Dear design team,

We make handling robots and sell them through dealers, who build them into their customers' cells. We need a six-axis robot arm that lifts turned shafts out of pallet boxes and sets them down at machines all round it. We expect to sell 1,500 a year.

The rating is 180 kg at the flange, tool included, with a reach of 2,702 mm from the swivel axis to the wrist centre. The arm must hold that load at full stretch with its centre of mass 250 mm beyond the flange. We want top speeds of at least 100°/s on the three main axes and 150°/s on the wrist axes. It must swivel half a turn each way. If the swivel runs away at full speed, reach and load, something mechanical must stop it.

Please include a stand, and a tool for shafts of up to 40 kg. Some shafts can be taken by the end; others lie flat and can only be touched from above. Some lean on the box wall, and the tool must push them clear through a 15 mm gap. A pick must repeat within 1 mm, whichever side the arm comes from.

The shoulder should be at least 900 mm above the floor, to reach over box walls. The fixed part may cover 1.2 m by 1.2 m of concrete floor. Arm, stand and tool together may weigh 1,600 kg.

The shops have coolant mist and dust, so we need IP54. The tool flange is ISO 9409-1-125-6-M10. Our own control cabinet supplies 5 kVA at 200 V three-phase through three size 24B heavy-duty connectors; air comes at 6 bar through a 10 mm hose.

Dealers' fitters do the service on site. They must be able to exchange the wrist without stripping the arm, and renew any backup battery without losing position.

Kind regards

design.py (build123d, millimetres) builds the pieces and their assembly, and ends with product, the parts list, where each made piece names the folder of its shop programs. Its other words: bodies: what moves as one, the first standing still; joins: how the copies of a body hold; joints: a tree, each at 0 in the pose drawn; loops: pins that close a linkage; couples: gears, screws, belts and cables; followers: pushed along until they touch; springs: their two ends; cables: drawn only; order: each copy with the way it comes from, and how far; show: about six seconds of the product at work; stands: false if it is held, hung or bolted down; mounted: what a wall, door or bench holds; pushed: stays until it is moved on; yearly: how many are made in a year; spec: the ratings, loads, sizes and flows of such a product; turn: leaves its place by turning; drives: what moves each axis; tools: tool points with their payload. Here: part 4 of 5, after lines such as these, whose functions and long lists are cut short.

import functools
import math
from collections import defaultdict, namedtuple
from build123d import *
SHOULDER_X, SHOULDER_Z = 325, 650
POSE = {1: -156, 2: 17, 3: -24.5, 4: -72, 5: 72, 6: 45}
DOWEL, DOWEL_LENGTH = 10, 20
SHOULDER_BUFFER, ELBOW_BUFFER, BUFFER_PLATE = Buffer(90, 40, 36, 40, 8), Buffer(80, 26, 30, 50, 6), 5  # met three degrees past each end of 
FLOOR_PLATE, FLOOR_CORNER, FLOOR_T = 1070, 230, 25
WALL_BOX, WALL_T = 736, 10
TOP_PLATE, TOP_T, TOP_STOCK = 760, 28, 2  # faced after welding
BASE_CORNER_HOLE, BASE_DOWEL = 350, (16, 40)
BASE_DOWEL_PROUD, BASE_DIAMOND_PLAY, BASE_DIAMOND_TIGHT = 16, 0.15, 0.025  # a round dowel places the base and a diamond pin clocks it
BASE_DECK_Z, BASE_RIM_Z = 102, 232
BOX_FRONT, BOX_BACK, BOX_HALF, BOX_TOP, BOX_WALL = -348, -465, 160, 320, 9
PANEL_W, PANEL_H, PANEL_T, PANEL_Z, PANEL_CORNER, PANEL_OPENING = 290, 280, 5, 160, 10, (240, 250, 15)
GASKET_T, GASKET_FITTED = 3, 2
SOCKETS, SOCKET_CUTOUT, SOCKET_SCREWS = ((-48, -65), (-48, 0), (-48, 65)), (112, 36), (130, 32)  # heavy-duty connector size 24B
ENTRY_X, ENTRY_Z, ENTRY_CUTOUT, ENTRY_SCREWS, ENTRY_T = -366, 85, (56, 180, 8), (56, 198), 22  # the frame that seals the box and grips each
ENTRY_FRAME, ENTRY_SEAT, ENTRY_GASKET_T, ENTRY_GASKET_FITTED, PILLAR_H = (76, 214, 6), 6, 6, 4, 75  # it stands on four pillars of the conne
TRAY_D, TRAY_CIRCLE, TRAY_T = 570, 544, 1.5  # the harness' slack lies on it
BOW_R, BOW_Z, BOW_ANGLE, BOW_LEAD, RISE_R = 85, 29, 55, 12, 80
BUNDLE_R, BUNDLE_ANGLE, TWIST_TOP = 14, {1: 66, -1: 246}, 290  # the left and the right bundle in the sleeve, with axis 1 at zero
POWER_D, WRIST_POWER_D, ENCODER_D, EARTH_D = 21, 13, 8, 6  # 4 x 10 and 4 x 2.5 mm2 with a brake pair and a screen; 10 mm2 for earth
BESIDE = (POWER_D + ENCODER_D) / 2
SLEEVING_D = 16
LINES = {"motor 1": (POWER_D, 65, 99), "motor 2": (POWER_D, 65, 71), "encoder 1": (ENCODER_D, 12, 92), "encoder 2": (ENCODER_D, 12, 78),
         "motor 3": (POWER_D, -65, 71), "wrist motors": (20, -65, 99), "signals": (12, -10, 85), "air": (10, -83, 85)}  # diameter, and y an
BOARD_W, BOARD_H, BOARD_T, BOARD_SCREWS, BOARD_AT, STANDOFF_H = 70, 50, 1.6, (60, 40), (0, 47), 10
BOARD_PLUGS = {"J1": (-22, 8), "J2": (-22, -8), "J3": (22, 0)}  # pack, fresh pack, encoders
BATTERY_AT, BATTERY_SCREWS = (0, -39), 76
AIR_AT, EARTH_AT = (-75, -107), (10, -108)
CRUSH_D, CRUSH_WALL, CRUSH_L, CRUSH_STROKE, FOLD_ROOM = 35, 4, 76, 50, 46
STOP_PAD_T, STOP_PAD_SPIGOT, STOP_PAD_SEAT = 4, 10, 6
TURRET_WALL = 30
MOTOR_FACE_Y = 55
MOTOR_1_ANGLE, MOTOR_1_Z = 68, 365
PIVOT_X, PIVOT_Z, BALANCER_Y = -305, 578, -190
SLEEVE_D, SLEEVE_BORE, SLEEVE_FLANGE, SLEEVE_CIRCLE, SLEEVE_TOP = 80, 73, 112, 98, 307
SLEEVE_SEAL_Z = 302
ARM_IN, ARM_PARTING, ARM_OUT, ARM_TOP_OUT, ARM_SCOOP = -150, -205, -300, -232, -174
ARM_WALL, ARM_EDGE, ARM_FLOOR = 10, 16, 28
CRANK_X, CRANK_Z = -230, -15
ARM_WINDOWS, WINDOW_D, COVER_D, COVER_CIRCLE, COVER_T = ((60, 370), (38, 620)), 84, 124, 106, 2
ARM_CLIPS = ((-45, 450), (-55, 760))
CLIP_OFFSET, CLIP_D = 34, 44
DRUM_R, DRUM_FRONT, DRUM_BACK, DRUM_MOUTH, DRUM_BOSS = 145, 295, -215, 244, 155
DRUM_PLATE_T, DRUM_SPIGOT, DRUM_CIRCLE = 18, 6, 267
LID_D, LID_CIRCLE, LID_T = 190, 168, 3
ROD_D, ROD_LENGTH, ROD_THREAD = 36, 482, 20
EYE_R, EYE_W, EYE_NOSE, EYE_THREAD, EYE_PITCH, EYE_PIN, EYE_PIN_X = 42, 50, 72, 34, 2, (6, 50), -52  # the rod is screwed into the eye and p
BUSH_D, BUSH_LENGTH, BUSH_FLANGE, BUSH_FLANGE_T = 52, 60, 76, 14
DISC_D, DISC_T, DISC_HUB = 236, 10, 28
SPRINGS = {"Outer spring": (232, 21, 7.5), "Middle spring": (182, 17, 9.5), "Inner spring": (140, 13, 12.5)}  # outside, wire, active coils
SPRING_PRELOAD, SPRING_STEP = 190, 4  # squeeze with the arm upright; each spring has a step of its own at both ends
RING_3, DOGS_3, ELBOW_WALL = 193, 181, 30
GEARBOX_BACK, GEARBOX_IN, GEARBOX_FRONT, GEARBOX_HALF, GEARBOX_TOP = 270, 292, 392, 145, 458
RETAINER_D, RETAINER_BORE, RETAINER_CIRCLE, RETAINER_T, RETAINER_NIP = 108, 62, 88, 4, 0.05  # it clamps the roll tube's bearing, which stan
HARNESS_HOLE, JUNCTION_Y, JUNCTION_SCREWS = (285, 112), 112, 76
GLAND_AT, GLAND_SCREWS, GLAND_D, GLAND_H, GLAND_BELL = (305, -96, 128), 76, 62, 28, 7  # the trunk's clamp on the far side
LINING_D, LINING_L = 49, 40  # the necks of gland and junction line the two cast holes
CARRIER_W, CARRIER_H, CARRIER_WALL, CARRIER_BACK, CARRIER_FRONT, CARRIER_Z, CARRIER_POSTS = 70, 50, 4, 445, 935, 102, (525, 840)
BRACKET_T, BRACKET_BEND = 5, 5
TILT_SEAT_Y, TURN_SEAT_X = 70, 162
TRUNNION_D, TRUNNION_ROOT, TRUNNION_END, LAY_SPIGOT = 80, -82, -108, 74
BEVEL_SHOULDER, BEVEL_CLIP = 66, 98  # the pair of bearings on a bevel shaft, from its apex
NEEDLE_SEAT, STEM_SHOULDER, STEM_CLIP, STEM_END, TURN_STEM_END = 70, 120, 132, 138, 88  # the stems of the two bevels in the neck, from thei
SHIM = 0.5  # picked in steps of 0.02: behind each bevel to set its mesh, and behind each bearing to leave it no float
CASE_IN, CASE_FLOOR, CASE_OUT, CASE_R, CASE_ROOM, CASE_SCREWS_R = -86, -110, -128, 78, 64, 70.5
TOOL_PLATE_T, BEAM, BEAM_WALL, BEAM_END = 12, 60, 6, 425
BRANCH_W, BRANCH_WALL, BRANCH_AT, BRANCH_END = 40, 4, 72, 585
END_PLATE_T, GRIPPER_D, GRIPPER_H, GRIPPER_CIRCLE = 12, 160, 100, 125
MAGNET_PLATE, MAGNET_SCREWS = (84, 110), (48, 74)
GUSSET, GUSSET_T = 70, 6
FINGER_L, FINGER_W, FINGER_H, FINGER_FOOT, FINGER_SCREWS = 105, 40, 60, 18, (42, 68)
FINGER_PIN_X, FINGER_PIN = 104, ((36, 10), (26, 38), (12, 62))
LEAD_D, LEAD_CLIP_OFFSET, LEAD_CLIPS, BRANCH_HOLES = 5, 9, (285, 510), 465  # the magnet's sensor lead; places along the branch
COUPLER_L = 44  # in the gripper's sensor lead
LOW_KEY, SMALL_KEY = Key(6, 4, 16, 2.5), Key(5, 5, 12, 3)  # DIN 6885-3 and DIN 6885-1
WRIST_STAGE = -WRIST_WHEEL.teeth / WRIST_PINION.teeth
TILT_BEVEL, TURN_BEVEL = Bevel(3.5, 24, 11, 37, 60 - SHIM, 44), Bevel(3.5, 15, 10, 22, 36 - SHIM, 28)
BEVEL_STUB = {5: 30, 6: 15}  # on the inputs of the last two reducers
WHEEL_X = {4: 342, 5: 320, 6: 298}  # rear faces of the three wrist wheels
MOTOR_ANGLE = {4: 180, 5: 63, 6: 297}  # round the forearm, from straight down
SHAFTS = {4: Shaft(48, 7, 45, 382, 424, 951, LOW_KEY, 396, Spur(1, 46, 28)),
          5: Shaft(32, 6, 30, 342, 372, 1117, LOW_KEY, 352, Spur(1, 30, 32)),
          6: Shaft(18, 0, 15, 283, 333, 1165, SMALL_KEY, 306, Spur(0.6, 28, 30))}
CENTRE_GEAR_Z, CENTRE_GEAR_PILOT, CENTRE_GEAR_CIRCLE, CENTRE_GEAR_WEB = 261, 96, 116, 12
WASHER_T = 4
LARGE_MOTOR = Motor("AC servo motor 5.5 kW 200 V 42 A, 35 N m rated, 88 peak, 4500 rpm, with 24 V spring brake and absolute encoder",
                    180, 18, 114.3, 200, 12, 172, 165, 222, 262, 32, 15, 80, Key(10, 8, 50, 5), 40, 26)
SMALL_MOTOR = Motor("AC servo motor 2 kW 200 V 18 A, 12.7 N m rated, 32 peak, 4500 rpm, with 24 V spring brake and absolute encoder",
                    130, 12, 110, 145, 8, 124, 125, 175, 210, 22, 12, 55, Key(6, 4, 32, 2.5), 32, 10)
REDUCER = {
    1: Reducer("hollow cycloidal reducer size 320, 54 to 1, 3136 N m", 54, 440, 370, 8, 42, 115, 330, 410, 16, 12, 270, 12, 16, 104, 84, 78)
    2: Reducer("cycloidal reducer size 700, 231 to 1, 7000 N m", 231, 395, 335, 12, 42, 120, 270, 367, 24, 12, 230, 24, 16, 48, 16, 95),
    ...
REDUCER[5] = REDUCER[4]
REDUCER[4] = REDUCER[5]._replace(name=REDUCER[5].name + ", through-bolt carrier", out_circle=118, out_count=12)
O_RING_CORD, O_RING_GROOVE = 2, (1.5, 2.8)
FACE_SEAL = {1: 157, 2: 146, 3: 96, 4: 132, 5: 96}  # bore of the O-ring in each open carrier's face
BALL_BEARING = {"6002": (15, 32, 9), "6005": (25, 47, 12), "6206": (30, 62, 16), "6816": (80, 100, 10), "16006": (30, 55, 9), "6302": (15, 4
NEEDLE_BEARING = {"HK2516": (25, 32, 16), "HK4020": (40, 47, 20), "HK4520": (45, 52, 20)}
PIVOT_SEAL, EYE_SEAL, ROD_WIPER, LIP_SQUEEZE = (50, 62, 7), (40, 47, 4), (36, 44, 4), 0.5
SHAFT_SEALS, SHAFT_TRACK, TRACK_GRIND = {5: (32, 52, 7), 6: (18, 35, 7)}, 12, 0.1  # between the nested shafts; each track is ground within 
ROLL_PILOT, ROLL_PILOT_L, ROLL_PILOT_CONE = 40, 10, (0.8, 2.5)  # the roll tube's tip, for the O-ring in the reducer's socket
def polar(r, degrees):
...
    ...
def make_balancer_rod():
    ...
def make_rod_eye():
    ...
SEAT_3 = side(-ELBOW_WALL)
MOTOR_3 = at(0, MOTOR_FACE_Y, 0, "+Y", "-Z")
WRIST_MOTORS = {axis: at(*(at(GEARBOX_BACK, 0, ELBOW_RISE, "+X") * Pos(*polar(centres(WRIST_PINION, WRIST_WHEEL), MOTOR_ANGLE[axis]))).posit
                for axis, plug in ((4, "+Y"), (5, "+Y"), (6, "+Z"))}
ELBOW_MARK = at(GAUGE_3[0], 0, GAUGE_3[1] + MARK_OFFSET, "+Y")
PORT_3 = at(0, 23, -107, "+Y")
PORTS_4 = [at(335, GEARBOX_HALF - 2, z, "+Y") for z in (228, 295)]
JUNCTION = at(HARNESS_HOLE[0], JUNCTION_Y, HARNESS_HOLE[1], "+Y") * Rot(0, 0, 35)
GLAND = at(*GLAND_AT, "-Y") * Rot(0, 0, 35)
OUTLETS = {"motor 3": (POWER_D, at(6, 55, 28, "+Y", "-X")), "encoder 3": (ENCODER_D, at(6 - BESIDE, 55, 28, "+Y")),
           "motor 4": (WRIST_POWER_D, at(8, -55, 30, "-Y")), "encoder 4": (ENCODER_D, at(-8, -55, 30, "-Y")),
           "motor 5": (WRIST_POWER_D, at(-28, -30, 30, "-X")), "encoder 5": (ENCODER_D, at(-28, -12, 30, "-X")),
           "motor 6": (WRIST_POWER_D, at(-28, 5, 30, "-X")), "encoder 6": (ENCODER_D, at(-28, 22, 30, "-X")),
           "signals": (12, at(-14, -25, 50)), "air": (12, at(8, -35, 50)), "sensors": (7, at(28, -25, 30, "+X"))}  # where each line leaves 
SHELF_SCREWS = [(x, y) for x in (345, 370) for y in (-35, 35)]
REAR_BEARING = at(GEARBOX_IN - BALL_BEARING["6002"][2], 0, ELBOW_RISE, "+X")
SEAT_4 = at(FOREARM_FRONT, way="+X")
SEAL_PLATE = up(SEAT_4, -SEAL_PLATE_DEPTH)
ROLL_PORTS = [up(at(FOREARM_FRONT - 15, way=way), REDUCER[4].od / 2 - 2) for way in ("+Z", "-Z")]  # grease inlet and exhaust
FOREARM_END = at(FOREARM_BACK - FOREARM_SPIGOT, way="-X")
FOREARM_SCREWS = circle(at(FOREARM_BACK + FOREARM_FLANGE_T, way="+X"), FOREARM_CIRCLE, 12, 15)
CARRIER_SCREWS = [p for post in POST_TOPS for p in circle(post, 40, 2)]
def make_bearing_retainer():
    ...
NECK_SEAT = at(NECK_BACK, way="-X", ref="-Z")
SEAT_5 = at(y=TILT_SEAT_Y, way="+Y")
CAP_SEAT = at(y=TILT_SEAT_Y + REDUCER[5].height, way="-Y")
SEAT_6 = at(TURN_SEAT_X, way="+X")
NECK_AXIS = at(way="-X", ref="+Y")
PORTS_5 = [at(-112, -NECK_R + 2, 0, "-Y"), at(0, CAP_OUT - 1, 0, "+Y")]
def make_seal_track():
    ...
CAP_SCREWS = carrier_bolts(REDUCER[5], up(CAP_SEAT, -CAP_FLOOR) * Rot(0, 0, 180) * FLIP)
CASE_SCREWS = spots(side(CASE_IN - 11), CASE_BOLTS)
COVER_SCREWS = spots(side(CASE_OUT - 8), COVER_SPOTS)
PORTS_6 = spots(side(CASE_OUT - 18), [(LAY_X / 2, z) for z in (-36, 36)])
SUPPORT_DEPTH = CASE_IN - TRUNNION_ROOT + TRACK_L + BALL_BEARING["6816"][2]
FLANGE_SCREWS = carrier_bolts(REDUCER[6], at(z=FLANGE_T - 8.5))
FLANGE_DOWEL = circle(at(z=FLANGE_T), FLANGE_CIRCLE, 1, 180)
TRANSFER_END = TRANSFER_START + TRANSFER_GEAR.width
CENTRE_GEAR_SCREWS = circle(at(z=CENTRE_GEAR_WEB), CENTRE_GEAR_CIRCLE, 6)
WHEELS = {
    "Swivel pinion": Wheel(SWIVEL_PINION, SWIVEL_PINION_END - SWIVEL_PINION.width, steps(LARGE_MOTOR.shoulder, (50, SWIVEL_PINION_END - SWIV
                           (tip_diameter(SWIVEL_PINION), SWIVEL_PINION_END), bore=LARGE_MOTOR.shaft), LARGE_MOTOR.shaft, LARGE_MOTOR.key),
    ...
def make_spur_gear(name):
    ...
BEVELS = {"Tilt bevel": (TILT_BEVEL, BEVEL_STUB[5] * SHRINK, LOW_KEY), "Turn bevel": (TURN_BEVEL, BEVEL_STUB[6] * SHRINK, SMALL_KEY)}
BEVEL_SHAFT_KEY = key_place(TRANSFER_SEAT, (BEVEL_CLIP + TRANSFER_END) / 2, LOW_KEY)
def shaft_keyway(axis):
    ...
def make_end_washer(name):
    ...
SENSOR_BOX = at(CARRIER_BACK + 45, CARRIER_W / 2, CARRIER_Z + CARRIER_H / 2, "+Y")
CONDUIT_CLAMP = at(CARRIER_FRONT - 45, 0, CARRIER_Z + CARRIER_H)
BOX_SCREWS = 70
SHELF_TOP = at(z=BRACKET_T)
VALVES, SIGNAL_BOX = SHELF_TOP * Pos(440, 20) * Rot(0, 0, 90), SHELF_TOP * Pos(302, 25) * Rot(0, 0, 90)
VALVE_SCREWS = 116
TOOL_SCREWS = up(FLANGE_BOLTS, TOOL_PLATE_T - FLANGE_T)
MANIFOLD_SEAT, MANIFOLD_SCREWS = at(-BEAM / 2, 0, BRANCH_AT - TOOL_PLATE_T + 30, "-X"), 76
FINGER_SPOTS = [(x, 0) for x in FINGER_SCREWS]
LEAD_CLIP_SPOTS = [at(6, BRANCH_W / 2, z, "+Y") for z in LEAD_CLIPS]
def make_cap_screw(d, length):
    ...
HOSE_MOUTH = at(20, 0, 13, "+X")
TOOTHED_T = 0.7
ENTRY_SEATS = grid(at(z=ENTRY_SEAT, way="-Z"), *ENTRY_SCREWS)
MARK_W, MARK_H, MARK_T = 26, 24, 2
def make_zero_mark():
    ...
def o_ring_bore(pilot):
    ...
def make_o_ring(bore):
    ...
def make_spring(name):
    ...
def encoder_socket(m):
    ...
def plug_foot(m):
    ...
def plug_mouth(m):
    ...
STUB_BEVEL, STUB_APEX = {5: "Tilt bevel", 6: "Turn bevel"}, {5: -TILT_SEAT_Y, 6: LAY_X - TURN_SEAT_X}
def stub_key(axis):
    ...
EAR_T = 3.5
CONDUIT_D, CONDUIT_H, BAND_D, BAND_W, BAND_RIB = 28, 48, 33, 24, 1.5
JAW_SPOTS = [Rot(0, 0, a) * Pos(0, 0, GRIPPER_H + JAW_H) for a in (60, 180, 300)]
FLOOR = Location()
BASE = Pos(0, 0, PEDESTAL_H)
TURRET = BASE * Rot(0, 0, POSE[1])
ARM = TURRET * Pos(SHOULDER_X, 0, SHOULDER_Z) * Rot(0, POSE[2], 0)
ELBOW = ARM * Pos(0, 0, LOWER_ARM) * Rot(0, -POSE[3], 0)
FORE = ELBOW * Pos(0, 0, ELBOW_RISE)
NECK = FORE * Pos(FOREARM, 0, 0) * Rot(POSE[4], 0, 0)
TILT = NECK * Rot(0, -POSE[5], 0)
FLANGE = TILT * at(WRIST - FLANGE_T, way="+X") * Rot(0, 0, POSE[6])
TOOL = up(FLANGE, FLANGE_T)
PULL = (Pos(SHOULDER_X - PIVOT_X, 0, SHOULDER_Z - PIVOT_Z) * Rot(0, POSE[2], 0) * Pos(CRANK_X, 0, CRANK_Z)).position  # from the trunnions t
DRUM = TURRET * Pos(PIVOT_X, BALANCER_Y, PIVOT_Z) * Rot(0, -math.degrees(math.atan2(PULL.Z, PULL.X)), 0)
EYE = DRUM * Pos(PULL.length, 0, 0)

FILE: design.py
SPRING_ROOM = DRUM_FRONT - DRUM_SPIGOT + EYE_NOSE + ROD_LENGTH + DISC_HUB  # less the pull's length
LEAST_PULL = math.hypot(SHOULDER_X - PIVOT_X, SHOULDER_Z - PIVOT_Z) - math.hypot(CRANK_X, CRANK_Z)
SPRING_FITTED = {name: round(SPRING_ROOM - PULL.length - 2 * k * SPRING_STEP, 2) for k, name in enumerate(SPRINGS)}
SPRING_FREE = {name: round(length + PULL.length - LEAST_PULL + SPRING_PRELOAD) for name, length in SPRING_FITTED.items()}

# ---------------------------------------------------------------- every copy: its place, its body, its joins and its step
PLACES, BODIES, JOINS, SCREWS, O_RINGS = defaultdict(list), defaultdict(list), [], {}, {}
ORDER = []
benches = [ORDER]


def point(place, x=0, y=0, z=0):
    return list((place * Pos(x, y, z)).position)


def heading(place, x=0, y=0, z=1):
    return list((place * Pos(x, y, z)).position - place.position)


def copy(piece, body, place):
    PLACES[piece].append(place)
    BODIES[body].append(f"{piece}-{len(PLACES[piece])}")
    return BODIES[body][-1]


def put(names, place, travel):
    """A step of the order: the copies come against the place's Z, or along it if travel is negative."""
    benches[-1].append({"put": names, "from": heading(place, z=math.copysign(1, travel)), "travel": abs(travel)} if benches[-1] else {"put": names})


def fit(piece, body, places, travel=60, **joins):
    """Copies that go in at one step, joined as in press="Shaft-1"."""
    places = places if isinstance(places, list) else [places]
    names = [copy(piece, body, place) for place in places]
    put(names, places[0], travel)
    JOINS.extend([name, other, how] for name in names for how, other in joins.items())
    return names[0]


def sidestep(place, centre, reach):
    """The last step begins with a move toward the centre's Z axis."""
    out, step = (centre.inverse() * place).position, benches[-1][-1]
    step["path"] = [list(Vector(step.pop("from")) * step.pop("travel")), heading(centre, *Vector(out.X, out.Y).normalized() * reach)]


def screws(d, length, body, places, travel=None):
    SCREWS[f"Screw M{d}x{length}"] = (d, length)
    fit(f"Screw M{d}x{length}", body, places, travel or length + 2)


def flange_screws(d, length, body, places, centre):
    """Screws round a neck, which are brought in from the side."""
    for place in places:
        screws(d, length, body, place)
        sidestep(place, centre, 30)


def begin(group):
    benches[-1].append({"group": group, "steps": []})
    benches.append(benches[-1][-1]["steps"])


def mount(place, travel):
    """Closes the group on the bench and puts it in."""
    benches.pop()
    put(["@" + benches[-1][-1]["group"]], place, travel)


def o_ring(bore, body, place, travel):
    name = f"O-ring {bore}x{O_RING_CORD}"
    O_RINGS[name] = bore
    fit(name, body, place, travel)


def bearing(size, place, travel, housing, shaft):
    """housing and shaft: the body, and the copy that the ring is pressed to."""
    parts = ("outer ring", "inner ring") if size not in NEEDLE_BEARING else ("cup", "needles")
    names = [copy(f"Bearing {size} {part}", seat[0], place) for part, seat in zip(parts, (housing, shaft))]
    JOINS.extend([name, seat[1], "press"] for name, seat in zip(names, (housing, shaft)) if seat[1:])
    put(names, place, travel)


SIZE = {1: "Swivel", 2: "Shoulder", 3: "Elbow", 4: "Roll", 5: "Wrist", 6: "Flange"}
AXIS = {1: "swivel", 2: "shoulder", 3: "elbow", 4: "roll", 5: "tilt", 6: "turn"}
CASES, CARRIERS, INPUTS, STATORS, ROTORS, POWER_PLUGS, ENCODER_PLUGS = ({} for _ in range(7))


def reducer(axis, seat, output, bodies, input_place=None):
    """Starts a group with the reducer; bodies: those of its case, its carrier and its input."""
    g = REDUCER[axis]
    begin(f"{AXIS[axis]} reducer")
    CASES[axis] = copy(f"{SIZE[axis]} reducer case", bodies[0], seat)
    CARRIERS[axis] = copy(f"{SIZE[axis]} reducer carrier", bodies[1], up(output * FLIP, -g.height))
    INPUTS[axis] = copy(f"{AXIS[axis].capitalize()} reducer input", bodies[2], input_place or seat)
    put([CASES[axis], CARRIERS[axis], INPUTS[axis]], seat, 1)
    o_ring(o_ring_bore(g.pilot), bodies[0], up(seat, -g.spigot / 2), -90)


def dress_carrier(axis, output, body):
    fit("Diamond pin", body, carrier_dowel(REDUCER[axis], up(output, -DOWEL_LENGTH / 2)), -15, press=CARRIERS[axis])
    if axis in FACE_SEAL:
        o_ring(FACE_SEAL[axis], body, up(output, O_RING_GROOVE[0] - O_RING_CORD / 2), -15)


def bolt_reducer(axis, seat, output, bodies):
    g = REDUCER[axis]
    mount(seat, 200)
    screws(g.case_screw, {12: 60, 8: g.flange + 12 - (g.flange + 12) % 5}[g.case_screw], bodies[0], case_bolts(g, up(seat, g.flange)))
    dress_carrier(axis, output, bodies[1])


def bolt_link(axis, output, floor, length, body):
    screws(REDUCER[axis].out_screw, length, body, carrier_bolts(REDUCER[axis], up(output, -floor) * FLIP))


def motor(axis, pad, body, plug_angle, pinion=None, wheel=None):
    """A motor on its pad; its pinion is turned into mesh with the wheel."""
    m, size = (LARGE_MOTOR, "Large") if axis < 4 else (SMALL_MOTOR, "Small")
    place = shaft = pad * FLIP
    rotor, plug = f"{AXIS[axis]} rotor", place * plug_foot(m) * Rot(0, 0, plug_angle)
    if pinion:
        toward = (place.inverse() * wheel).position
        shaft = place * Rot(0, 0, math.degrees(math.atan2(toward.Y, toward.X)) + 180 / WHEELS[pinion].gear.teeth - WRIST_STAGE * MOTOR_ANGLE.get(axis, 0))
    begin(f"{AXIS[axis]} motor")
    STATORS[axis], ROTORS[axis] = copy(f"{size} motor stator", body, place), copy(f"{size} motor rotor", rotor, shaft)
    put([STATORS[axis], ROTORS[axis], copy(f"{size} motor brake", body, place), copy(f"{size} motor encoder", body, place), copy(f"{size} motor plug", body, plug)], place, 1)
    o_ring(o_ring_bore(m.pilot), body, up(place, 3), 90)
    if pinion:
        end = max(z for _, z in WHEELS[pinion].profile)
        fit(pinion, rotor, shaft, 90)
        fit("Swivel end washer" if axis == 1 else "End washer", rotor, up(shaft, end), 10)
        screws(8, 45 if axis == 1 else {4: 55, 5: 30, 6: 20}[axis], rotor, up(shaft, end + WASHER_T))
    mount(pad, 130 if axis == 1 else 110)
    if pinion:
        sidestep(pad, wheel, 200 if axis == 1 else 100)
    screws(m.screw, 35 if axis < 4 else 25, body, circle(up(pad, m.plate), m.circle, 4, 45), m.encoder - 60 * (axis > 3))
    POWER_PLUGS[axis], ENCODER_PLUGS[axis] = plug * plug_mouth(m), place * encoder_socket(m)


def plugs(body, link, ports):
    for port in ports:
        fit("Grease plug", body, link * port, 12)


def buffers(piece, b, body, places):
    for place in places:
        fit(piece, body, place, 10)
        screws(b.screw, 16, body, circle(up(place, BUFFER_PLATE), b.screws, 2), b.height + 14)


def earth(place, length=12):
    """On bare metal: the spot is masked for painting."""
    fit("Toothed washer", "base", place, 10)
    fit("Earth lug", "base", up(place, TOOTHED_T), 10)
    screws(6, length, "base", up(place, TOOTHED_T + 1), 30)


def shim(bore, body, place, travel):
    fit(f"Shim {bore}", body, place, travel)


def zero_mark(body, place):
    fit("Zero mark", body, place, 10)
    screws(5, 10, body, up(place, MARK_T))


def on(link, places):
    return [link * place for place in places]


# Cap screws are class 12.9 and go in with thread-locker. The forearm's flange, the gear case and the gear cover get liquid gasket
# The pedestal, MAG-welded with fillets
fit("Floor plate", "base", FLOOR)
for k in range(4):
    wall = Rot(0, 0, 90 * k) * at(-WALL_BOX / 2, WALL_T - WALL_BOX / 2, FLOOR_T, "-Y")
    JOINS.extend([f"Pedestal wall-{k + 1}", other, "weld"] for other in ("Top plate-1", f"Pedestal wall-{(k + 1) % 4 + 1}"))
    fit("Pedestal wall", "base", wall, 200, weld="Floor plate-1")
fit("Top plate", "base", up(BASE, -TOP_T))
fit("Levelling bolt", "base", spots(at(z=50), LEVELLER_SPOTS))
fit("Floor anchor", "base", spots(at(z=FLOOR_T), ANCHOR_SPOTS))
fit("Base dowel", "base", spots(up(BASE, BASE_DOWEL_PROUD - BASE_DOWEL[1]), BASE_DOWELS[:1]), 30, press="Top plate-1")
fit("Base diamond pin", "base", BASE * Pos(*BASE_DOWELS[1], BASE_DOWEL_PROUD) * Rot(0, 0, 45) * FLIP, -30, press="Top plate-1")

# Axis 1 is built upside down, on the turret, and then set on a stand that is open below
begin("robot")
begin("swivel")
fit("Turret", "turret", TURRET)
fit("Sleeve seal", "turret", TURRET * at(z=SLEEVE_SEAL_Z, way="-Z"), 80, press="Turret-1")
SUN = TURRET * Rot(0, 0, MOTOR_1_ANGLE)
joint = (1, TURRET * SEAT_1, BASE * BASE_SEAT, ("turret", "base", "centre gear"))
reducer(*joint, SUN * SEAT_1)
fit("Centre gear", "centre gear", up(SUN, CENTRE_GEAR_Z))
screws(8, 20, "centre gear", on(up(SUN, CENTRE_GEAR_Z), CENTRE_GEAR_SCREWS))
bolt_reducer(*joint)
begin("base")
fit("Base", "base", BASE)
begin("swivel stop")
fit("Swivel stop", "swivel stop", BASE * STOP_TROUGH)
for place in on(BASE * STOP_TROUGH, STOP_ENDS):
    fit("Crush tube", "swivel stop", place, 30)
    fit("Stop pad", "swivel stop", up(place, CRUSH_L), 15)
    screws(6, 80, "swivel stop", up(place, CRUSH_L - STOP_PAD_SEAT))
mount(BASE, 180)
fit("Stop cover", "base", BASE * STOP_COVER, 130)
screws(10, 30, "base", on(BASE * STOP_COVER, STOP_COVER_SEATS))
mount(BASE, -250)
bolt_link(1, BASE * BASE_SEAT, BASE_FLOOR, 50, "base")
o_ring(SLEEVE_D - 1, "base", BASE * up(SLEEVE_GROOVE, O_RING_GROOVE[1] / 2), -130)
begin("sleeve")
fit("Cable sleeve", "base", up(BASE, BASE_DECK_Z))
for place in (up(BASE, BASE_DECK_Z + SLEEVE_PROFILE[0][1]), up(BASE, SLEEVE_TOP) * FLIP):
    fit("Sleeve liner", "base", place, -30, glue="Cable sleeve-1")
mount(BASE, -320)
screws(6, 16, "base", on(up(BASE, BASE_DECK_Z), SLEEVE_SCREWS))
fit("Drain elbow", "base", on(BASE, DRAIN_ENDS), 10)
mount(BASE, 100)
motor(1, TURRET * MOTOR_1, "turret", 135, "Swivel pinion", TURRET)
plugs("turret", TURRET, [*PORTS_1, PORT_2])
for place in on(TURRET, [TRUNK_CLIP, LEAD_CLIP]):
    fit("Harness clip", "turret", place, 10)
    screws(6, 12, "turret", up(place, 2))
screws(12, 16, "turret", TURRET * RIM_BOLT)
zero_mark("base", BASE * BASE_MARK)
fit("Drain cap", "base", BASE * DRAIN_OUTLET, 12)
EARTHS = [*on(BASE, [*BOX_EARTHS, FOOT_EARTH]), up(BASE, -TOP_T) * PEDESTAL_EARTH]
for place in EARTHS[:-1]:
    earth(place)

# Axis 2
joint = (2, TURRET * SEAT_2, ARM * ARM_SEATS[2], ("turret", "lower arm", "shoulder rotor"))
reducer(*joint, TURRET * up(MOTOR_2 * FLIP, MOTOR_FACE_Y + TURRET_WALL))
bolt_reducer(*joint)
motor(2, TURRET * MOTOR_2, "turret", 300)
buffers("Stop buffer", SHOULDER_BUFFER, "turret", on(TURRET, SHOULDER_STOPS))
zero_mark("turret", TURRET * TURRET_MARK)
put([copy("Lower arm", "lower arm", ARM)], ARM * side(0), 300)
bolt_link(2, ARM * ARM_SEATS[2], ARM_FLOOR, 55, "lower arm")
zero_mark("lower arm", ARM * ARM_MARK)
buffers("Elbow buffer", ELBOW_BUFFER, "lower arm", on(ARM, ELBOW_STOPS))
plugs("lower arm", ARM, ARM_FLOORS.values())
fit("Arm cover", "lower arm", on(ARM, ARM_COVERS))
screws(6, 12, "lower arm", [p for cover in on(ARM, ARM_COVERS) for p in circle(up(cover, COVER_T), COVER_CIRCLE, 4, 45)])
fit("Harness guard", "lower arm", ARM * GUARD)
screws(6, 12, "lower arm", spots(ARM * up(GUARD, BRACKET_T), GUARD_HOLES))
fit("Harness clip", "lower arm", on(ARM, ARM_CLIP_SPOTS))
screws(6, 12, "lower arm", on(ARM, up(ARM_CLIP_SPOTS, 2)))

# The balancer is closed in a guarded press
begin("balancer")
FRONT, DISC = DRUM * DRUM_FACE, EYE * at(-EYE_NOSE - ROD_LENGTH - DISC_HUB, way="+X")
fit("Drum plate", "drum", FRONT)
BUSH = up(FRONT, DRUM_PLATE_T) * FLIP
fit("Guide bush", "drum", BUSH, -90, press="Drum plate-1")
fit("Rod wiper", "drum", up(BUSH, ROD_WIPER[2] - BUSH_FLANGE_T) * FLIP, 10, press="Guide bush-1")
fit("Small grease nipple", "drum", BUSH * BUSH_NIPPLE, 10)
begin("rod")
fit("Rod eye", "rod", EYE * side(0))
fit("Balancer rod", "rod", up(DISC, DISC_HUB), -40)
fit("Eye pin", "rod", EYE * at(EYE_PIN_X, -EYE_PIN[1] / 2, 0, "-Y"), 50, press="Balancer rod-1")
for way in ("+Y", "-Y"):
    bearing("HK4020", EYE * up(at(way=way), 1), 30, ("rod", "Rod eye-1"), ("lower arm",))
    fit("Eye seal", "rod", EYE * up(at(way=way), EYE_W / 2 - EYE_SEAL[2]), 10, press="Rod eye-1")
mount(FRONT, 600)
for k, name in reversed(list(enumerate(SPRINGS))):
    fit(name, "drum", up(DISC, k * SPRING_STEP), -500)
fit("Spring disc", "rod", DISC, -70)
screws(ROD_THREAD, 70, "rod", up(DISC, -DISC_T) * FLIP)
put([copy("Balancer drum", "drum", DRUM)], FRONT, -520)
screws(8, 30, "drum", on(FRONT, DRUM_PLATE_SCREWS))
fit("Drum lid", "drum", DRUM * DRUM_END)
screws(6, 12, "drum", circle(DRUM * up(DRUM_END, LID_T), LID_CIRCLE, 4, 45))
for place in DRUM_BOSSES:
    bearing("22206", DRUM * up(place, -TRUNNION_DEPTH), 30, ("drum", "Balancer drum-1"), ("turret",))
    fit("Pivot seal", "drum", DRUM * up(place, -PIVOT_SEAL[2]), 10, press="Balancer drum-1")
mount(FRONT, -600)
for place in on(TURRET, PIVOTS):
    fit("Trunnion pin", "turret", place * FLIP, -80)
    screws(8, 20, "turret", on(place * FLIP, PIN_SCREWS))
    fit("Grease nipple", "turret", place * FLIP * TRUNNION_NIPPLE, 10)
fit("Clevis pin", "lower arm", ARM * CLEVIS * FLIP, -150)
screws(8, 20, "lower arm", on(ARM * CLEVIS * FLIP, CLEVIS_SCREWS))
fit("Grease nipple", "lower arm", ARM * CLEVIS * FLIP * CLEVIS_NIPPLE, 10)

# Axis 3 is built on the elbow housing, then hung on the lower arm
begin("elbow")
fit("Elbow housing", "upper arm", ELBOW)
joint = (3, ELBOW * SEAT_3, ARM * ARM_SEATS[3], ("upper arm", "lower arm", "elbow rotor"))
reducer(*joint, ELBOW * up(MOTOR_3 * FLIP, MOTOR_FACE_Y + ELBOW_WALL))
bolt_reducer(*joint)
plugs("upper arm", ELBOW, [PORT_3, *PORTS_4])
zero_mark("upper arm", ELBOW * ELBOW_MARK)
motor(3, ELBOW * MOTOR_3, "upper arm", 90)
mount(ARM * ARM_SEATS[3], 150)
bolt_link(3, ARM * ARM_SEATS[3], ARM_FLOOR, 55, "lower arm")

# The forearm, with the three drive shafts
shim(22, "upper arm", ELBOW * up(REAR_BEARING, -SHIM), 150)
begin("forearm")
fit("Forearm", "upper arm", FORE)
fit("Seal plate", "upper arm", FORE * SEAL_PLATE, press="Forearm-1")
fit("Roll seal", "upper arm", FORE * up(SEAL_PLATE, 1), press="Seal plate-1")
plugs("upper arm", FORE, ROLL_PORTS)
LONG = {axis: FORE * at(x, way="+X") for axis, x in WHEEL_X.items()}
KEYED = POSE[4] + 90  # the keyways of the two inner shafts face the tilt reducer
WHEEL_TURN = {4: 0, 5: KEYED, 6: KEYED}
SHAFT_PIECE = {4: "Roll tube", 5: "Tilt tube", 6: "Turn shaft"}
KEY_PIECE = {LOW_KEY: "Low key", SMALL_KEY: "Small key"}

def long_shaft(axis, size, housing):
    """The shaft comes from the front; its bearing, key and wheel from behind."""
    s, body, wheel = SHAFTS[axis], SHAFT_PIECE[axis].lower(), LONG[axis] * Rot(0, 0, WHEEL_TURN[axis])
    place = up(wheel, s.back - WHEEL_X[axis])
    shaft = fit(SHAFT_PIECE[axis], body, place, 900)
    bearing(size, up(place, s.shoulder - s.back - BALL_BEARING[size][2]), -60, housing, (body, shaft))
    if axis == 4:
        fit("Bearing retainer", "upper arm", FORE * FOREARM_END)
        screws(6, 16, "upper arm", circle(FORE * up(FOREARM_END, RETAINER_T), RETAINER_CIRCLE, 4, 45))
    key, name = place * shaft_keyway(axis).places[0], f"{AXIS[axis].capitalize()} wheel"
    benches[-1].append({"put": [copy(KEY_PIECE[s.key], body, key)], "path": [heading(key, z=4), heading(place, z=-60)]})
    if axis + 1 in SHAFT_SEALS:  # the lip faces the gears
        begin(name.lower())
        hub = fit(name, body, wheel)
        fit(f"{SHAFT_PIECE[axis + 1]} seal", body, FORE * at(SHAFTS[axis + 1].shoulder + 1 + SHAFT_SEALS[axis + 1][2], way="-X"), 45, press=hub)
        mount(wheel, -70)
        JOINS.append([hub, shaft, "press"])
    else:
        fit(name, body, wheel, -70, press=shaft)


def stub_bevel(axis, place, body):
    gear, _, key = BEVELS[STUB_BEVEL[axis]]
    shim(BEVEL_STUB[axis], body, up(place, gear.back), -30)
    fit(KEY_PIECE[key], body, place * stub_key(axis), 6)
    fit(STUB_BEVEL[axis], body, place, -40, press=INPUTS[axis])


def bevel_shaft(place, body, housing):
    """A bevel shaft with its two bearings goes into its bore, and a shimmed circlip holds it."""
    begin(body)
    shaft = fit("Bevel shaft", body, place)
    shim(BALL_BEARING["6206"][0], body, up(place, BEVEL_SHOULDER - SHIM), 70)
    for z in (BEVEL_SHOULDER, BEVEL_SHOULDER + BALL_BEARING["6206"][2]):
        bearing("6206", up(place, z), 70, (housing,), (body, shaft))
    mount(place, 110)
    shim(55, housing, up(place, BEVEL_CLIP), 30)
    fit("Circlip", housing, up(place, BEVEL_CLIP + SHIM), 30)
    fit("Low key", body, place * BEVEL_SHAFT_KEY, 6)


# The 6909 is the fixed bearing. Each wheel runs in the next against a shoulder, and the shim behind the 6002 leaves the inner two 0.05 of end play at most. The keyways are filled with sealant
long_shaft(4, "6909", ("upper arm",))
long_shaft(5, "16006", ("roll tube", "Roll wheel-1"))
long_shaft(6, "6302", ("tilt tube", "Tilt wheel-1"))
bearing("6002", ELBOW * REAR_BEARING, -30, ("upper arm",), ("turn shaft", "Turn shaft-1"))
mount(LONG[4], 160)
flange_screws(10, 35, "upper arm", on(FORE, FOREARM_SCREWS), LONG[4])

# The wrist and the roll reducer are one unit, which slides on and off the three splines
begin("wrist")
STEM = NECK * NECK_AXIS
fit("Wrist body", "wrist", NECK)
fit("Seal track", "wrist", NECK * side(TRUNNION_ROOT), 40, press="Wrist body-1")  # shrunk on warm
bearing("HK4520", up(STEM, NEEDLE_SEAT), 140, ("wrist", "Wrist body-1"), ("tilt tube",))
begin("bevel stems")
fit("Tilt bevel stem", "tilt tube", STEM)
bearing("HK2516", up(STEM, NEEDLE_SEAT), -60, ("tilt tube", "Tilt bevel stem-1"), ("turn shaft",))
begin("turn bevel stem")
fit("Turn bevel stem", "turn shaft", STEM)
shim(BALL_BEARING["6005"][0], "turn shaft", up(STEM, TILT_BEVEL.front - SHIM), 60)
bearing("6005", up(STEM, TILT_BEVEL.front), 60, ("tilt tube", "Tilt bevel stem-1"), ("turn shaft", "Turn bevel stem-1"))
mount(STEM, -60)
benches.pop()
benches[-1].append({"put": ["@bevel stems"], "path": [heading(NECK, 77.5, 0, 0), heading(NECK, 0, 130, 0)]})
shim(BALL_BEARING["6908"][0], "tilt tube", up(STEM, STEM_SHOULDER - SHIM), 90)
bearing("6908", up(STEM, STEM_SHOULDER), 90, ("wrist",), ("tilt tube", "Tilt bevel stem-1"))
for bore, clip, body in ((40, "Stem circlip", "tilt tube"), (55, "Circlip", "wrist")):
    shim(bore, body, up(STEM, STEM_CLIP), 80)
    fit(clip, body, up(STEM, STEM_CLIP + SHIM), 80)
reducer(4, FORE * SEAT_4, NECK * NECK_SEAT, ("upper arm", "wrist", "roll tube"))
o_ring(ROLL_PILOT - 1, "roll tube", FORE * up(SEAT_4, -ROLL_SOCKET_RING), -40)
dress_carrier(4, NECK * NECK_SEAT, "wrist")
mount(STEM, 40)
screws(10, 70, "wrist", carrier_bolts(REDUCER[4], NECK * up(NECK_SEAT, REDUCER[4].height - THROUGH_BOLT_SEAT)))
mount(LONG[4], 260)
flange_screws(8, 40, "upper arm", case_bolts(REDUCER[4], FORE * up(SEAT_4, REDUCER[4].flange)), LONG[4])  # the bare wrist is rolled to bring each screw into the open
CROSS, LAY = NECK * at(way="-Y", ref="-X"), TILT * at(LAY_X, way="-Y", ref="-X") * Rot(0, 0, POSE[5])
bevel_shaft(CROSS, "cross shaft", "wrist")
TILT_INPUT = NECK * at(way="+Y", ref="-X") * Rot(0, 0, 180 / TILT_BEVEL.teeth)
joint = (5, NECK * SEAT_5, TILT * CAP_SEAT * Rot(0, 0, 180), ("wrist", "hand", "tilt input"))
reducer(*joint, up(TILT_INPUT, TILT_SEAT_Y))
stub_bevel(5, TILT_INPUT, "tilt input")
bolt_reducer(*joint)
plugs("wrist", NECK, PORTS_5[:1])

begin("hand")
fit("Tilt housing", "hand", TILT)
bevel_shaft(LAY, "lay shaft", "hand")
TURN_INPUT = TILT * at(LAY_X, way="+X", ref="-Y") * Rot(0, 0, -POSE[5])
joint = (6, TILT * SEAT_6, FLANGE * FLIP, ("hand", "flange", "turn input"))
reducer(*joint, up(TURN_INPUT, TURN_SEAT_X - LAY_X))
stub_bevel(6, TURN_INPUT, "turn input")
bolt_reducer(*joint)
fit("Tool flange", "flange", FLANGE)
screws(8, 20, "flange", on(FLANGE, FLANGE_SCREWS))
fit("Grease plug", "flange", FLANGE, 20)
mount(NECK * SEAT_5, 31)
sidestep(LAY, NECK * SEAT_5, 250)
screws(10, 30, "hand", on(TILT, CAP_SCREWS))
begin("gear case")
fit("Gear case", "hand", TILT)
# The tilt reducer's two main bearings carry the hand; the 6816 floats on the far trunnion and props it across the axis only
bearing("6816", TILT * at(y=CASE_IN - SUPPORT_DEPTH, way="+Y"), 30, ("hand", "Gear case-1"), ("wrist",))
fit("Trunnion seal", "hand", TILT * side(CASE_IN), -20, press="Gear case-1")
mount(CROSS, 60)
screws(8, 25, "hand", on(TILT, CASE_SCREWS))
for place, body in ((CROSS, "cross shaft"), (LAY, "lay shaft")):
    fit("Transfer gear", body, place, 40)
    fit("End washer", body, up(place, TRANSFER_END), 10)
    screws(8, 20, body, up(place, TRANSFER_END + WASHER_T))
put([copy("Gear cover", "hand", TILT)], CROSS, 30)
screws(5, 20, "hand", on(TILT, COVER_SCREWS))
plugs("hand", TILT, PORTS_5[1:] + PORTS_6)
for axis, plug_angle in ((4, 340), (5, 240), (6, 0)):
    motor(axis, ELBOW * WRIST_MOTORS[axis], "upper arm", plug_angle, f"{AXIS[axis].capitalize()} pinion", LONG[4])

# The dress pack
fit("Conduit carrier", "upper arm", FORE)
screws(6, 12, "upper arm", on(FORE, up(CARRIER_SCREWS, CARRIER_WALL)), 70)
fit("Signal box", "upper arm", FORE * SENSOR_BOX)
screws(4, 8, "upper arm", circle(FORE * up(SENSOR_BOX, EAR_T), BOX_SCREWS, 2), 60)
fit("Conduit clamp", "upper arm", FORE * CONDUIT_CLAMP)
screws(4, 8, "upper arm", circle(FORE * up(CONDUIT_CLAMP, 3), 44, 2, 90))
SHELF = ELBOW * at(z=GEARBOX_TOP)
fit("Valve shelf", "upper arm", SHELF)
screws(6, 12, "upper arm", spots(SHELF * SHELF_TOP, SHELF_SCREWS))
for piece, place, spacing in (("Valve terminal", SHELF * VALVES, VALVE_SCREWS), ("Signal box", SHELF * SIGNAL_BOX, BOX_SCREWS)):
    fit(piece, "upper arm", place)
    screws(4, 8, "upper arm", circle(up(place, EAR_T), spacing, 2))
# The harness is one piece from the motors' plugs to the base: its tails are threaded from the elbow down, and their contacts are pushed into the sockets last
fit("Harness junction", "upper arm", ELBOW * JUNCTION)
screws(6, 12, "upper arm", circle(ELBOW * up(JUNCTION, EAR_T), JUNCTION_SCREWS, 2))
fit("Harness gland", "upper arm", ELBOW * GLAND)
screws(6, 12, "upper arm", circle(ELBOW * up(GLAND, EAR_T), GLAND_SCREWS, 2), 40)

fit("Panel gasket", "base", BASE * PANEL)
# The lines are drawn out of the box and wired to plate and frame in the open. The two go in as one, and the slack returns to the bows under the deck
begin("connector plate")
PLATE = BASE * up(PANEL, GASKET_FITTED)
FRAME = BASE * up(ENTRY, ENTRY_GASKET_FITTED)
fit("Connector plate", "base", PLATE)
fit("Base socket", "base", spots(up(PLATE, PANEL_T), SOCKETS))
screws(4, 10, "base", on(PLATE, up(SOCKET_SPOTS, 5)))
fit("Air fitting", "base", PLATE * at(*AIR_AT, PANEL_T))
earth(PLATE * EARTH_SPOT, 8)
fit("Frame pillar", "base", on(PLATE, PILLAR_SPOTS))
fit("Entry frame", "base", FRAME, -20)
screws(5, 25, "base", on(FRAME, ENTRY_SEATS))
fit("Entry gasket", "base", up(FRAME, -ENTRY_GASKET_T), -10, glue="Entry frame-1")
mount(PLATE, 130)
screws(6, 16, "base", spots(up(PLATE, PANEL_T), PANEL_SCREWS))

# Pack and board come out on their cover, with the encoders still fed
fit("Battery gasket", "base", PLATE * HATCH_SEAT)
begin("battery cover")
BATTERY_COVER = PLATE * up(HATCH_SEAT, GASKET_FITTED)
BOARD = BATTERY_COVER * up(BOARD_SEAT, STANDOFF_H)
BATTERY = BATTERY_COVER * at(*BATTERY_AT, 0, "-Z", "+Y")
fit("Battery cover", "base", BATTERY_COVER)
fit("Standoff", "base", on(BATTERY_COVER, BOARD_SPOTS))
fit("Battery board", "base", BOARD)
screws(3, 6, "base", grid(up(BOARD, BOARD_T), *BOARD_SCREWS))
fit("Battery pack", "base", BATTERY)
screws(4, 8, "base", on(BATTERY_COVER, up(BATTERY_SPOTS, EAR_T)))
mount(PLATE, 60)
screws(5, 12, "base", spots(up(BATTERY_COVER, PANEL_T), HATCH_HOLES))

# When the bows are laid, the tray closes the base and the robot goes onto its pedestal
fit("Harness tray", "base", BASE * TRAY, 20)
screws(6, 12, "base", on(BASE, up(TRAY_SPOTS, TRAY_T)))
mount(BASE, 100)
for place in on(BASE, BASE_WASHERS):
    fit("Washer M20", "base", place, 30)
    sidestep(place, BASE, 500)
    screws(20, 60, "base", up(place, 3), 90)
    sidestep(place, BASE, 500)
earth(EARTHS[-1])
sidestep(EARTHS[-1], BASE * Pos(0, PEDESTAL_EARTH.position.Y), 300)

# The tool, TIG-welded with fillets
fit("Dowel", "flange", on(FLANGE, up(FLANGE_DOWEL, -DOWEL_LENGTH / 2)), 15, press="Tool flange-1")
begin("tool")
BRANCH, GRIPPER = TOOL * at(0, 0, BRANCH_AT, "+X"), up(TOOL, BEAM_END + END_PLATE_T)
MAGNET = up(BRANCH, BRANCH_END + END_PLATE_T)
fit("Tool plate", "flange", TOOL)
fit("Tool beam", "flange", up(TOOL, TOOL_PLATE_T), weld="Tool plate-1")
fit("Gripper plate", "flange", up(TOOL, BEAM_END), weld="Tool beam-1")
fit("Tool branch", "flange", up(BRANCH, BEAM / 2), weld="Tool beam-1")
fit("Magnet plate", "flange", up(BRANCH, BRANCH_END), weld="Tool branch-1")
fit("Tool gusset", "flange", TOOL * at(BEAM / 2, GUSSET_T / 2, BRANCH_AT + BEAM / 2, "-Y"), weld="Tool beam-1")
JOINS.append(["Tool gusset-1", "Tool branch-1", "weld"])
mount(TOOL, 40)
flange_screws(10, 25, "flange", on(TOOL, TOOL_SCREWS), TOOL)
fit("Gripper", "flange", GRIPPER)
flange_screws(10, 25, "flange", circle(up(GRIPPER, -END_PLATE_T) * FLIP, GRIPPER_CIRCLE, 4), GRIPPER)
FINGERS = on(GRIPPER, JAW_SPOTS)
fit("Gripper finger", "flange", FINGERS[::2])
begin("finger")
fit("Gripper finger", "flange", FINGERS[1])
fit("Finger pin", "flange", FINGERS[1] * at(FINGER_PIN_X, 0, FINGER_H))
screws(8, 70, "flange", FINGERS[1] * at(FINGER_PIN_X, way="-Z"))
mount(GRIPPER, 60)
screws(8, 30, "flange", [p for jaw in on(GRIPPER, JAW_SPOTS) for p in spots(up(jaw, FINGER_FOOT), FINGER_SPOTS)])
put([copy("Magnet", "flange", MAGNET), copy("Pole shoe", "flange", MAGNET)], MAGNET, 30)
flange_screws(10, 25, "flange", grid(up(MAGNET, -END_PLATE_T) * FLIP, *MAGNET_SCREWS), MAGNET)
MANIFOLD = up(TOOL, TOOL_PLATE_T) * MANIFOLD_SEAT
fit("Tool manifold", "flange", MANIFOLD)
screws(4, 10, "flange", circle(up(MANIFOLD, EAR_T), MANIFOLD_SCREWS, 2), 60)
BRANCH_CLIPS = on(up(BRANCH, BEAM / 2), LEAD_CLIP_SPOTS)
fit("Lead clip", "flange", BRANCH_CLIPS, 10)
screws(4, 8, "flange", up(BRANCH_CLIPS, 2))

# ---------------------------------------------------------------- cables
Station = namedtuple("Station", "body at way")


def via(body, link, *rows):
    """Stations of a cable on one link: x, y, z, and its heading there if that is set."""
    return [Station(body, Vector(point(link, *row[:3])), Vector(heading(link, *row[3:])) if row[3:] else None) for row in rows]


def out_of(body, socket, x=0, y=0, z=0, way="+Z"):
    return via(body, socket, (x, y, z, *WAY[way]))


def into(*socket):
    return [station._replace(way=-station.way) for station in out_of(*socket)]


def smoothed(stations):
    """Gives each station without a heading that of the arc through its neighbours."""
    def way(k):
        before, after = stations[k].at - stations[k - 1].at, stations[k + 1].at - stations[k].at
        return before / before.length**2 + after / after.length**2
    return [s._replace(way=(way(k) if s.way is None else s.way).normalized()) for k, s in enumerate(stations)]


def strand(stations, across, u, v):
    """One cable of a bundle, u and v off its middle; u starts along across."""
    moved, across = [], Vector(across)
    for s in smoothed(stations):
        across = (across - s.way * across.dot(s.way)).normalized()
        moved.append(s._replace(at=s.at + across * u + s.way.cross(across) * v))
    return moved


def cable(d, finish, *runs):
    CABLES.append({"d": d, "finish": finish, "through": [[s.body, list(s.at), list(s.way)] for s in smoothed(sum(runs, []))]})


CABLES = []
BLACK, GREY, PALE = "black rubber", "grey rubber", "#d8d6cf plastic"
EARTH_GREEN = "#6fae3a plastic"
BOX_INSIDE = BOX_BACK - GASKET_FITTED - PANEL_T + 16
CLIP_MIDDLE = (CLIP_OFFSET, 0, CLIP_D / 2 + 3)


def bow(way):
    """The slack of one bundle on the tray, on the left (1) or the right (-1), and its bend up into the sleeve"""
    toward = BASE * Rot(0, 0, BUNDLE_ANGLE[way]) * Pos(BUNDLE_R, 0) * Rot(0, 0, way * BOW_ANGLE - BUNDLE_ANGLE[way])
    round_bow = [(RISE_R + BOW_LEAD + x, way * (BOW_R - y), BOW_Z, -y, -way * x, 0) for y, x in (polar(BOW_R, a) for a in (150, 100, 50, 0))]
    rise = [(RISE_R - x, 0, BOW_Z + RISE_R - z, -z, 0, x) for z, x in (polar(RISE_R, a) for a in (0, 45, 90))]
    return via("base", toward, *round_bow, *rise)


def from_base(line, way, bundle, u, v):
    """From its socket through the entry frame, round its bow and up the sleeve into its bundle on the turret"""
    _, y, z = LINES[line]
    socket = (BOX_INSIDE - 2, AIR_AT[1], z) if line == "air" else (BOX_INSIDE, y, z)
    box = via("base", BASE, *[(*spot, 1, 0, 0) for spot in (socket, (ENTRY_X - ENTRY_GASKET_FITTED - ENTRY_T, y, z), (ENTRY_X + 15, y, z))])
    duct = strand(via("base", BASE, (-205, way * 104, 58, 1, way * 0.65, -0.3)), (0, -1, 1.2), 1.35 * u, 1.35 * v)
    foot, twist = BOW_Z + RISE_R, math.radians(POSE[1])
    levels = [BASE * Pos(0, 0, foot + (TWIST_TOP - foot) * k / 6) * Rot(0, 0, BUNDLE_ANGLE[way] + POSE[1] * math.sin(math.pi * k / 12) ** 2) for k in range(7)]
    rates = [twist * math.pi / 2 * math.sin(math.pi * k / 6) for k in range(7)]
    wound = [via("base" if k < 4 else "turret", levels[k], (BUNDLE_R + u, v, 0, -v * rates[k], (BUNDLE_R + u) * rates[k], TWIST_TOP - foot))[0] for k in range(1, 6)]
    return (box + duct + strand(bow(way)[::-1], heading(levels[0], 1, 0, 0), u, v)[::-1] + wound
            + strand(out_of("turret", levels[-1], BUNDLE_R) + bundle, heading(levels[-1], 1, 0, 0), u, v))



# Power leads, signal trunk and air hose from the base to the junction on the elbow. Their loop at the elbow is clamped at both ends
TRUNK = (via("turret", TURRET, (1, -55, 370), (12, -80, 382)) + out_of("turret", TURRET * TRUNK_CLIP, *CLIP_MIDDLE, "-Y")
         + via("turret", TURRET, (215, -275, 385), (290, -355, 490))
         + via("lower arm", ARM, (-10, -365, 40), *[(x, ARM_OUT - CLIP_MIDDLE[2], z, 0, 0, 1) for x, z in ARM_CLIPS], (-30, -330, 1020))
         + via("upper arm", ELBOW, (60, -340, 60), (205, -320, 130), (288, -225, 134))
         + via("upper arm", ELBOW * GLAND, *[(0, 0, z, 0, 0, -1) for z in (GLAND_H, -LINING_L)]) + out_of("upper arm", ELBOW * JUNCTION, z=-LINING_L))
for line, offset in (("motor 3", (0, 10.6)), ("wrist motors", (0, -10.6)), ("signals", (-13, 0)), ("air", (11.5, 0))):
    cable(LINES[line][0], BLACK, from_base(line, -1, TRUNK, *offset))

# Power and encoder leads of motors 1 and 2, through the box at the turret's foot
LEADS = via("turret", TURRET, (41, -29, 374), (88, -52, 386), (160, -40, 383), (195, 8, 379)) + out_of("turret", TURRET * LEAD_CLIP, *CLIP_MIDDLE, "+Y")
for line, offset, rows, plug in (
        ("motor 1", (-2, -10.6), [(174, 207, 383, -0.6, 0.65, 0.25)], POWER_PLUGS[1]),
        ("motor 2", (-2, 10.6), [(174, 189, 408), (177, 232, 446), (218, 250, 502)], POWER_PLUGS[2]),
        ("encoder 1", (11.5, -4.2), [(157, 181, 412), (149, 233, 428), (109, 259, 567)], ENCODER_PLUGS[1]),
        ("encoder 2", (11.5, 4.2), [(172, 159, 424), (254, 274, 429), (302, 309, 515)], ENCODER_PLUGS[2])):
    run = smoothed(from_base(line, 1, LEADS, *offset) + via("turret", TURRET, *rows) + into("turret", plug))
    cable(LINES[line][0], PALE, run)
    if LINES[line][0] < SLEEVING_D:  # the thin leads are sleeved where they lie in the open
        cable(SLEEVING_D, PALE, run[-len(rows) - 1:])

# The two leads of motor 3 are tied together, and so are those of motor 6
TIES = [ELBOW * JUNCTION * up(OUTLETS["motor 3"][1], z) for z in (30, 80)]
SMALL_TIE = ELBOW * Plane((110, 140, 175), (-1, 0, -2), (-2, -0.4, 1)).location
fit("Cable tie", "upper arm", TIES, 10)
fit("Small cable tie", "upper arm", SMALL_TIE, 10)

# From the junction: power and encoder leads of motors 3 to 6, then the signal box on the shelf, air to the valves, and the signal box on the forearm
for line, finish, ties, rows, end in (
        ("motor 3", GREY, TIES, [(167, 159, -68)], (POWER_PLUGS[3],)),
        ("encoder 3", GREY, [tie * Pos(BESIDE, 0) for tie in TIES], [(150, 215, -60), (70, 290, -120)], (ENCODER_PLUGS[3],)),
        ("motor 4", BLACK, [], [(267, 188, 275), (148, 225, 281), (74, 158, 304)], (POWER_PLUGS[4],)),
        ("motor 5", BLACK, [], [], (POWER_PLUGS[5],)),
        ("motor 6", GREY, [SMALL_TIE], [(10, 95, 235), (5, 10, 330)], (POWER_PLUGS[6],)),
        ("encoder 4", BLACK, [], [(188, 215, 269), (70, 120, 321)], (ENCODER_PLUGS[4],)),
        ("encoder 5", BLACK, [], [(150, 185, 190), (85, 170, 245)], (ENCODER_PLUGS[5],)),
        ("encoder 6", GREY, [SMALL_TIE * Pos((WRIST_POWER_D + ENCODER_D) / 2, 0)], [(-12, 90, 225), (-10, -20, 335), (50, -76, 350)], (ENCODER_PLUGS[6],)),
        ("signals", GREY, [], [(232, 233, 219), (45, 185, 290), (60, 85, 445), (190, 30, 490)], (SHELF * SIGNAL_BOX, 0, 24, 22, "+Y")),
        ("air", GREY, [], [(255, 222, 265), (160, 150, 420), (240, 105, 515), (345, 70, 490)], (SHELF * VALVES, 30, 42, 16, "+Y")),
        ("sensors", GREY, [], [(412, 173, 198), (450, 135, 340)], (FORE * SENSOR_BOX, 0, 24, 22, "+Y"))):
    d, outlet = OUTLETS[line]
    cable(d, finish, *[out_of("upper arm", place) for place in (ELBOW * JUNCTION * outlet, *ties)], via("upper arm", ELBOW, *rows), into("upper arm", *end))

# The valves' 24 V lead, and the tool's sensor lead, which joins the conduit at its clamp
cable(7, GREY, out_of("upper arm", SHELF * SIGNAL_BOX, 0, -24, 22, "-Y"), into("upper arm", SHELF * VALVES, 5, 42, 22, "+Y"))
cable(7, GREY, out_of("upper arm", FORE * SENSOR_BOX, 27, 0, 30, "+X"), via("upper arm", FORE, (700, 50, 150), (800, 10, 168)), into("upper arm", FORE * CONDUIT_CLAMP, -22, 0, 18, "-X"))

# Two valves have their leads on the forearm's signal box
for x, k in ((-12, 0), (12, 10)):
    cable(LEAD_D, BLACK, out_of("upper arm", SHELF * VALVES, x, 24, 118), via("upper arm", ELBOW, (452, 24 + x, 620), (515, 45 + k, 585), (532, 57 + k, 510)),
          into("upper arm", FORE * SENSOR_BOX, 18, -24, 22 + k, "-Y"))

# The conduit carries the tool's air and signal lines round the wrist. Like any outside dress pack it has slack for the job's wrist angles, not for two whole turns
CONDUIT = smoothed(out_of("upper arm", SHELF * VALVES, -20, -42, 18, "-Y") + via("upper arm", FORE * CONDUIT_CLAMP, *[(x, 0, CONDUIT_H, 1, 0, 0) for x in (-40, 40)])
                   + via("upper arm", ELBOW, (1044, 75, 466), (1051, 128, 436), (776, 232, 224), (783, 199, 126)) + via("hand", ELBOW, (963, 180, 67), (1052, 198, 172), (1065, 223, 250))
                   + via("flange", ELBOW, (1089, 271, 311)) + into("flange", MANIFOLD, -8, 25, 24, "+Y"))
cable(CONDUIT_D, BLACK, CONDUIT)
for station in (CONDUIT[5], *CONDUIT[8:10]):
    fit("Conduit band", station.body, Plane(station.at, z_dir=station.way).location, 10)

# Two air hoses and a sensor lead each to the gripper and the magnet
COUPLER = TOOL * at(18, BEAM / 2 + 8, 350)
fit("Sensor coupler", "flange", COUPLER, -10)
for k in (0, 10):
    cable(6, PALE, out_of("flange", MANIFOLD, 30, k, 14 + k, "+X"), via("flange", TOOL, (-22, 42 + k / 2, 200 + k), (43, 42 + k, 244 + k), (97 + k, 50 + k, 307), (110 + k, 85 + k, 388), (75 + k, 110, 450 + k)),
          into("flange", GRIPPER * Rot(0, 0, 55), GRIPPER_D / 2, 0, 45 + k, "+X"))
    cable(6, PALE, out_of("flange", MANIFOLD, 14 + k, 25, 14, "+Y"),
          via("flange", TOOL, (4, 60, 100 + k), (99, 38, 75 + k), (212, 25, 2 + k), (321, 10, -42 + k), (407, -15, -40 + k), (470, -45, 20 + k), (575, -88, BRANCH_AT + k)),
          into("flange", MAGNET, -k, -MAGNET_PLATE[1] / 2, 35, "-Y"))
cable(LEAD_D, BLACK, out_of("flange", MANIFOLD, 30, 19, 6, "+X"), via("flange", TOOL, (-33, 19, 201), (-28, 33, 266)), out_of("flange", COUPLER, z=-COUPLER_L / 2))
cable(LEAD_D, BLACK, out_of("flange", COUPLER, z=COUPLER_L / 2), via("flange", TOOL, (13, 70, 413), (9, 117, 452)), into("flange", GRIPPER, 0, GRIPPER_D / 2 - 8, 50, "+Y"))
cable(LEAD_D, BLACK, out_of("flange", MANIFOLD, -24, 25, 7, "+Y"), via("flange", TOOL, (-3, 55, 71), (100, 32, 61)),
      *[out_of("flange", clip, LEAD_CLIP_OFFSET, 0, LEAD_D / 2 + 3, "-Y") for clip in BRANCH_CLIPS], via("flange", TOOL, (582, 61, 52), (617, 79, 62)),
      into("flange", MAGNET, 0, MAGNET_PLATE[1] / 2, 40, "+Y"))

# Two-core leads from the battery pack to its board, and from the board to the encoder lines at the signal socket, with 200 of slack for the cover
cable(3, BLACK, out_of("base", BATTERY, 20, 0, 20), via("base", BASE, (-435, 4, 239)), into("base", BOARD, *BOARD_PLUGS["J1"], BOARD_T))
cable(3, BLACK, out_of("base", BOARD, *BOARD_PLUGS["J3"], BOARD_T), via("base", BASE, (-420, 85, 250), (-398, 125, 215), (-396, 100, 160), (-405, 30, 150)), into("base", BASE, BOX_INSIDE, SOCKETS[1][1], 155, "+X"))

# Protective earth runs from the power socket to the base, and from there to the connector plate and the pedestal, with loops that let the plate out; each motor's frame has an earth core in its power lead
LUG_MOUTH = (-22, 0, 3.5, "-X")
cable(EARTH_D, EARTH_GREEN, out_of("base", BASE, BOX_INSIDE, SOCKETS[0][1], 140, "+X"), via("base", BASE, (-428, -88, 140), (-424, -130, 165), (-420, -118, 208), (-418, -76, 204), (-419, -58, 166), (-394, -58, 143)), into("base", EARTHS[0], *LUG_MOUTH))
cable(EARTH_D, EARTH_GREEN, out_of("base", EARTHS[1], *LUG_MOUTH), via("base", BASE, (-374, -72, 272), (-382, -20, 285), (-392, 2, 248), (-402, -35, 226), (-410, -78, 245), (-440, -106, 246)), into("base", PLATE * EARTH_SPOT, *LUG_MOUTH))
cable(EARTH_D, EARTH_GREEN, out_of("base", EARTHS[2], *LUG_MOUTH), via("base", BASE, (-389, -187, 68), (-421, -180, 37)), into("base", EARTHS[3], *LUG_MOUTH))

# The hose that takes the swivel reducer's old grease from the sump to the cap
cable(8, PALE, out_of("base", BASE * DRAIN_ENDS[0] * HOSE_MOUTH), into("base", BASE * DRAIN_ENDS[1] * HOSE_MOUTH))


def placed(piece, shape):
    return [place * shape for place in PLACES[piece]]


def cap_screws(d, length):
    return placed(f"Screw M{d}x{length}", make_cap_screw(d, length))


def o_rings(name):
    return placed(name, make_o_ring(O_RINGS[name]))


if __name__ == "__main__":
    assembly = Compound(children=[
        *placed("Floor plate", make_floor_plate()),  # Floor plate
        *placed("Pedestal wall", make_pedestal_wall()),  # Pedestal wall
        *placed("Top plate", make_top_plate()),  # Top plate
        *placed("Turret", make_turret()),  # Turret
        *placed("Centre gear", make_spur_gear("Centre gear")),  # Centre gear
        *placed("Base", make_base()),  # Base
        *placed("Cable sleeve", make_cable_sleeve()),  # Cable sleeve
        *placed("Sleeve liner", make_sleeve_liner()),  # Sleeve liner
        *placed("Swivel stop", make_swivel_stop()),  # Swivel stop
        *placed("Stop cover", make_stop_cover()),  # Stop cover
        *placed("Panel gasket", make_gasket("Panel gasket")),  # Panel gasket
        *placed("Battery gasket", make_gasket("Battery gasket")),  # Battery gasket
        *placed("Entry gasket", make_gasket("Entry gasket")),  # Entry gasket
        *placed("Battery cover", make_battery_cover()),  # Battery cover
        *placed("Harness tray", make_harness_tray()),  # Harness tray
        *placed("Crush tube", make_crush_tube()),  # Crush tube
        *placed("Bearing retainer", make_bearing_retainer()),  # Bearing retainer
        *placed("Seal track", make_seal_track()),  # Seal track
        *placed("Swivel pinion", make_spur_gear("Swivel pinion")),  # Swivel pinion
        *placed("Swivel end washer", make_end_washer("Swivel end washer")),  # Swivel end washer
        *placed("Zero mark", make_zero_mark()),  # Zero mark
        *placed("Connector plate", make_connector_plate()),  # Connector plate
        *placed("Battery board", make_battery_board()),  # Battery board
        *placed("Lower arm", make_lower_arm()),  # Lower arm
        *placed("Arm cover", make_arm_cover()),  # Arm cover
        *placed("Harness guard", make_harness_guard()),  # Harness guard
        *placed("Drum plate", make_drum_plate()),  # Drum plate
        *placed("Guide bush", make_guide_bush()),  # Guide bush
        *placed("Rod eye", make_rod_eye()),  # Rod eye
        *placed("Balancer rod", make_balancer_rod()),  # Balancer rod
        *placed("Inner spring", make_spring("Inner spring")),  # Inner spring
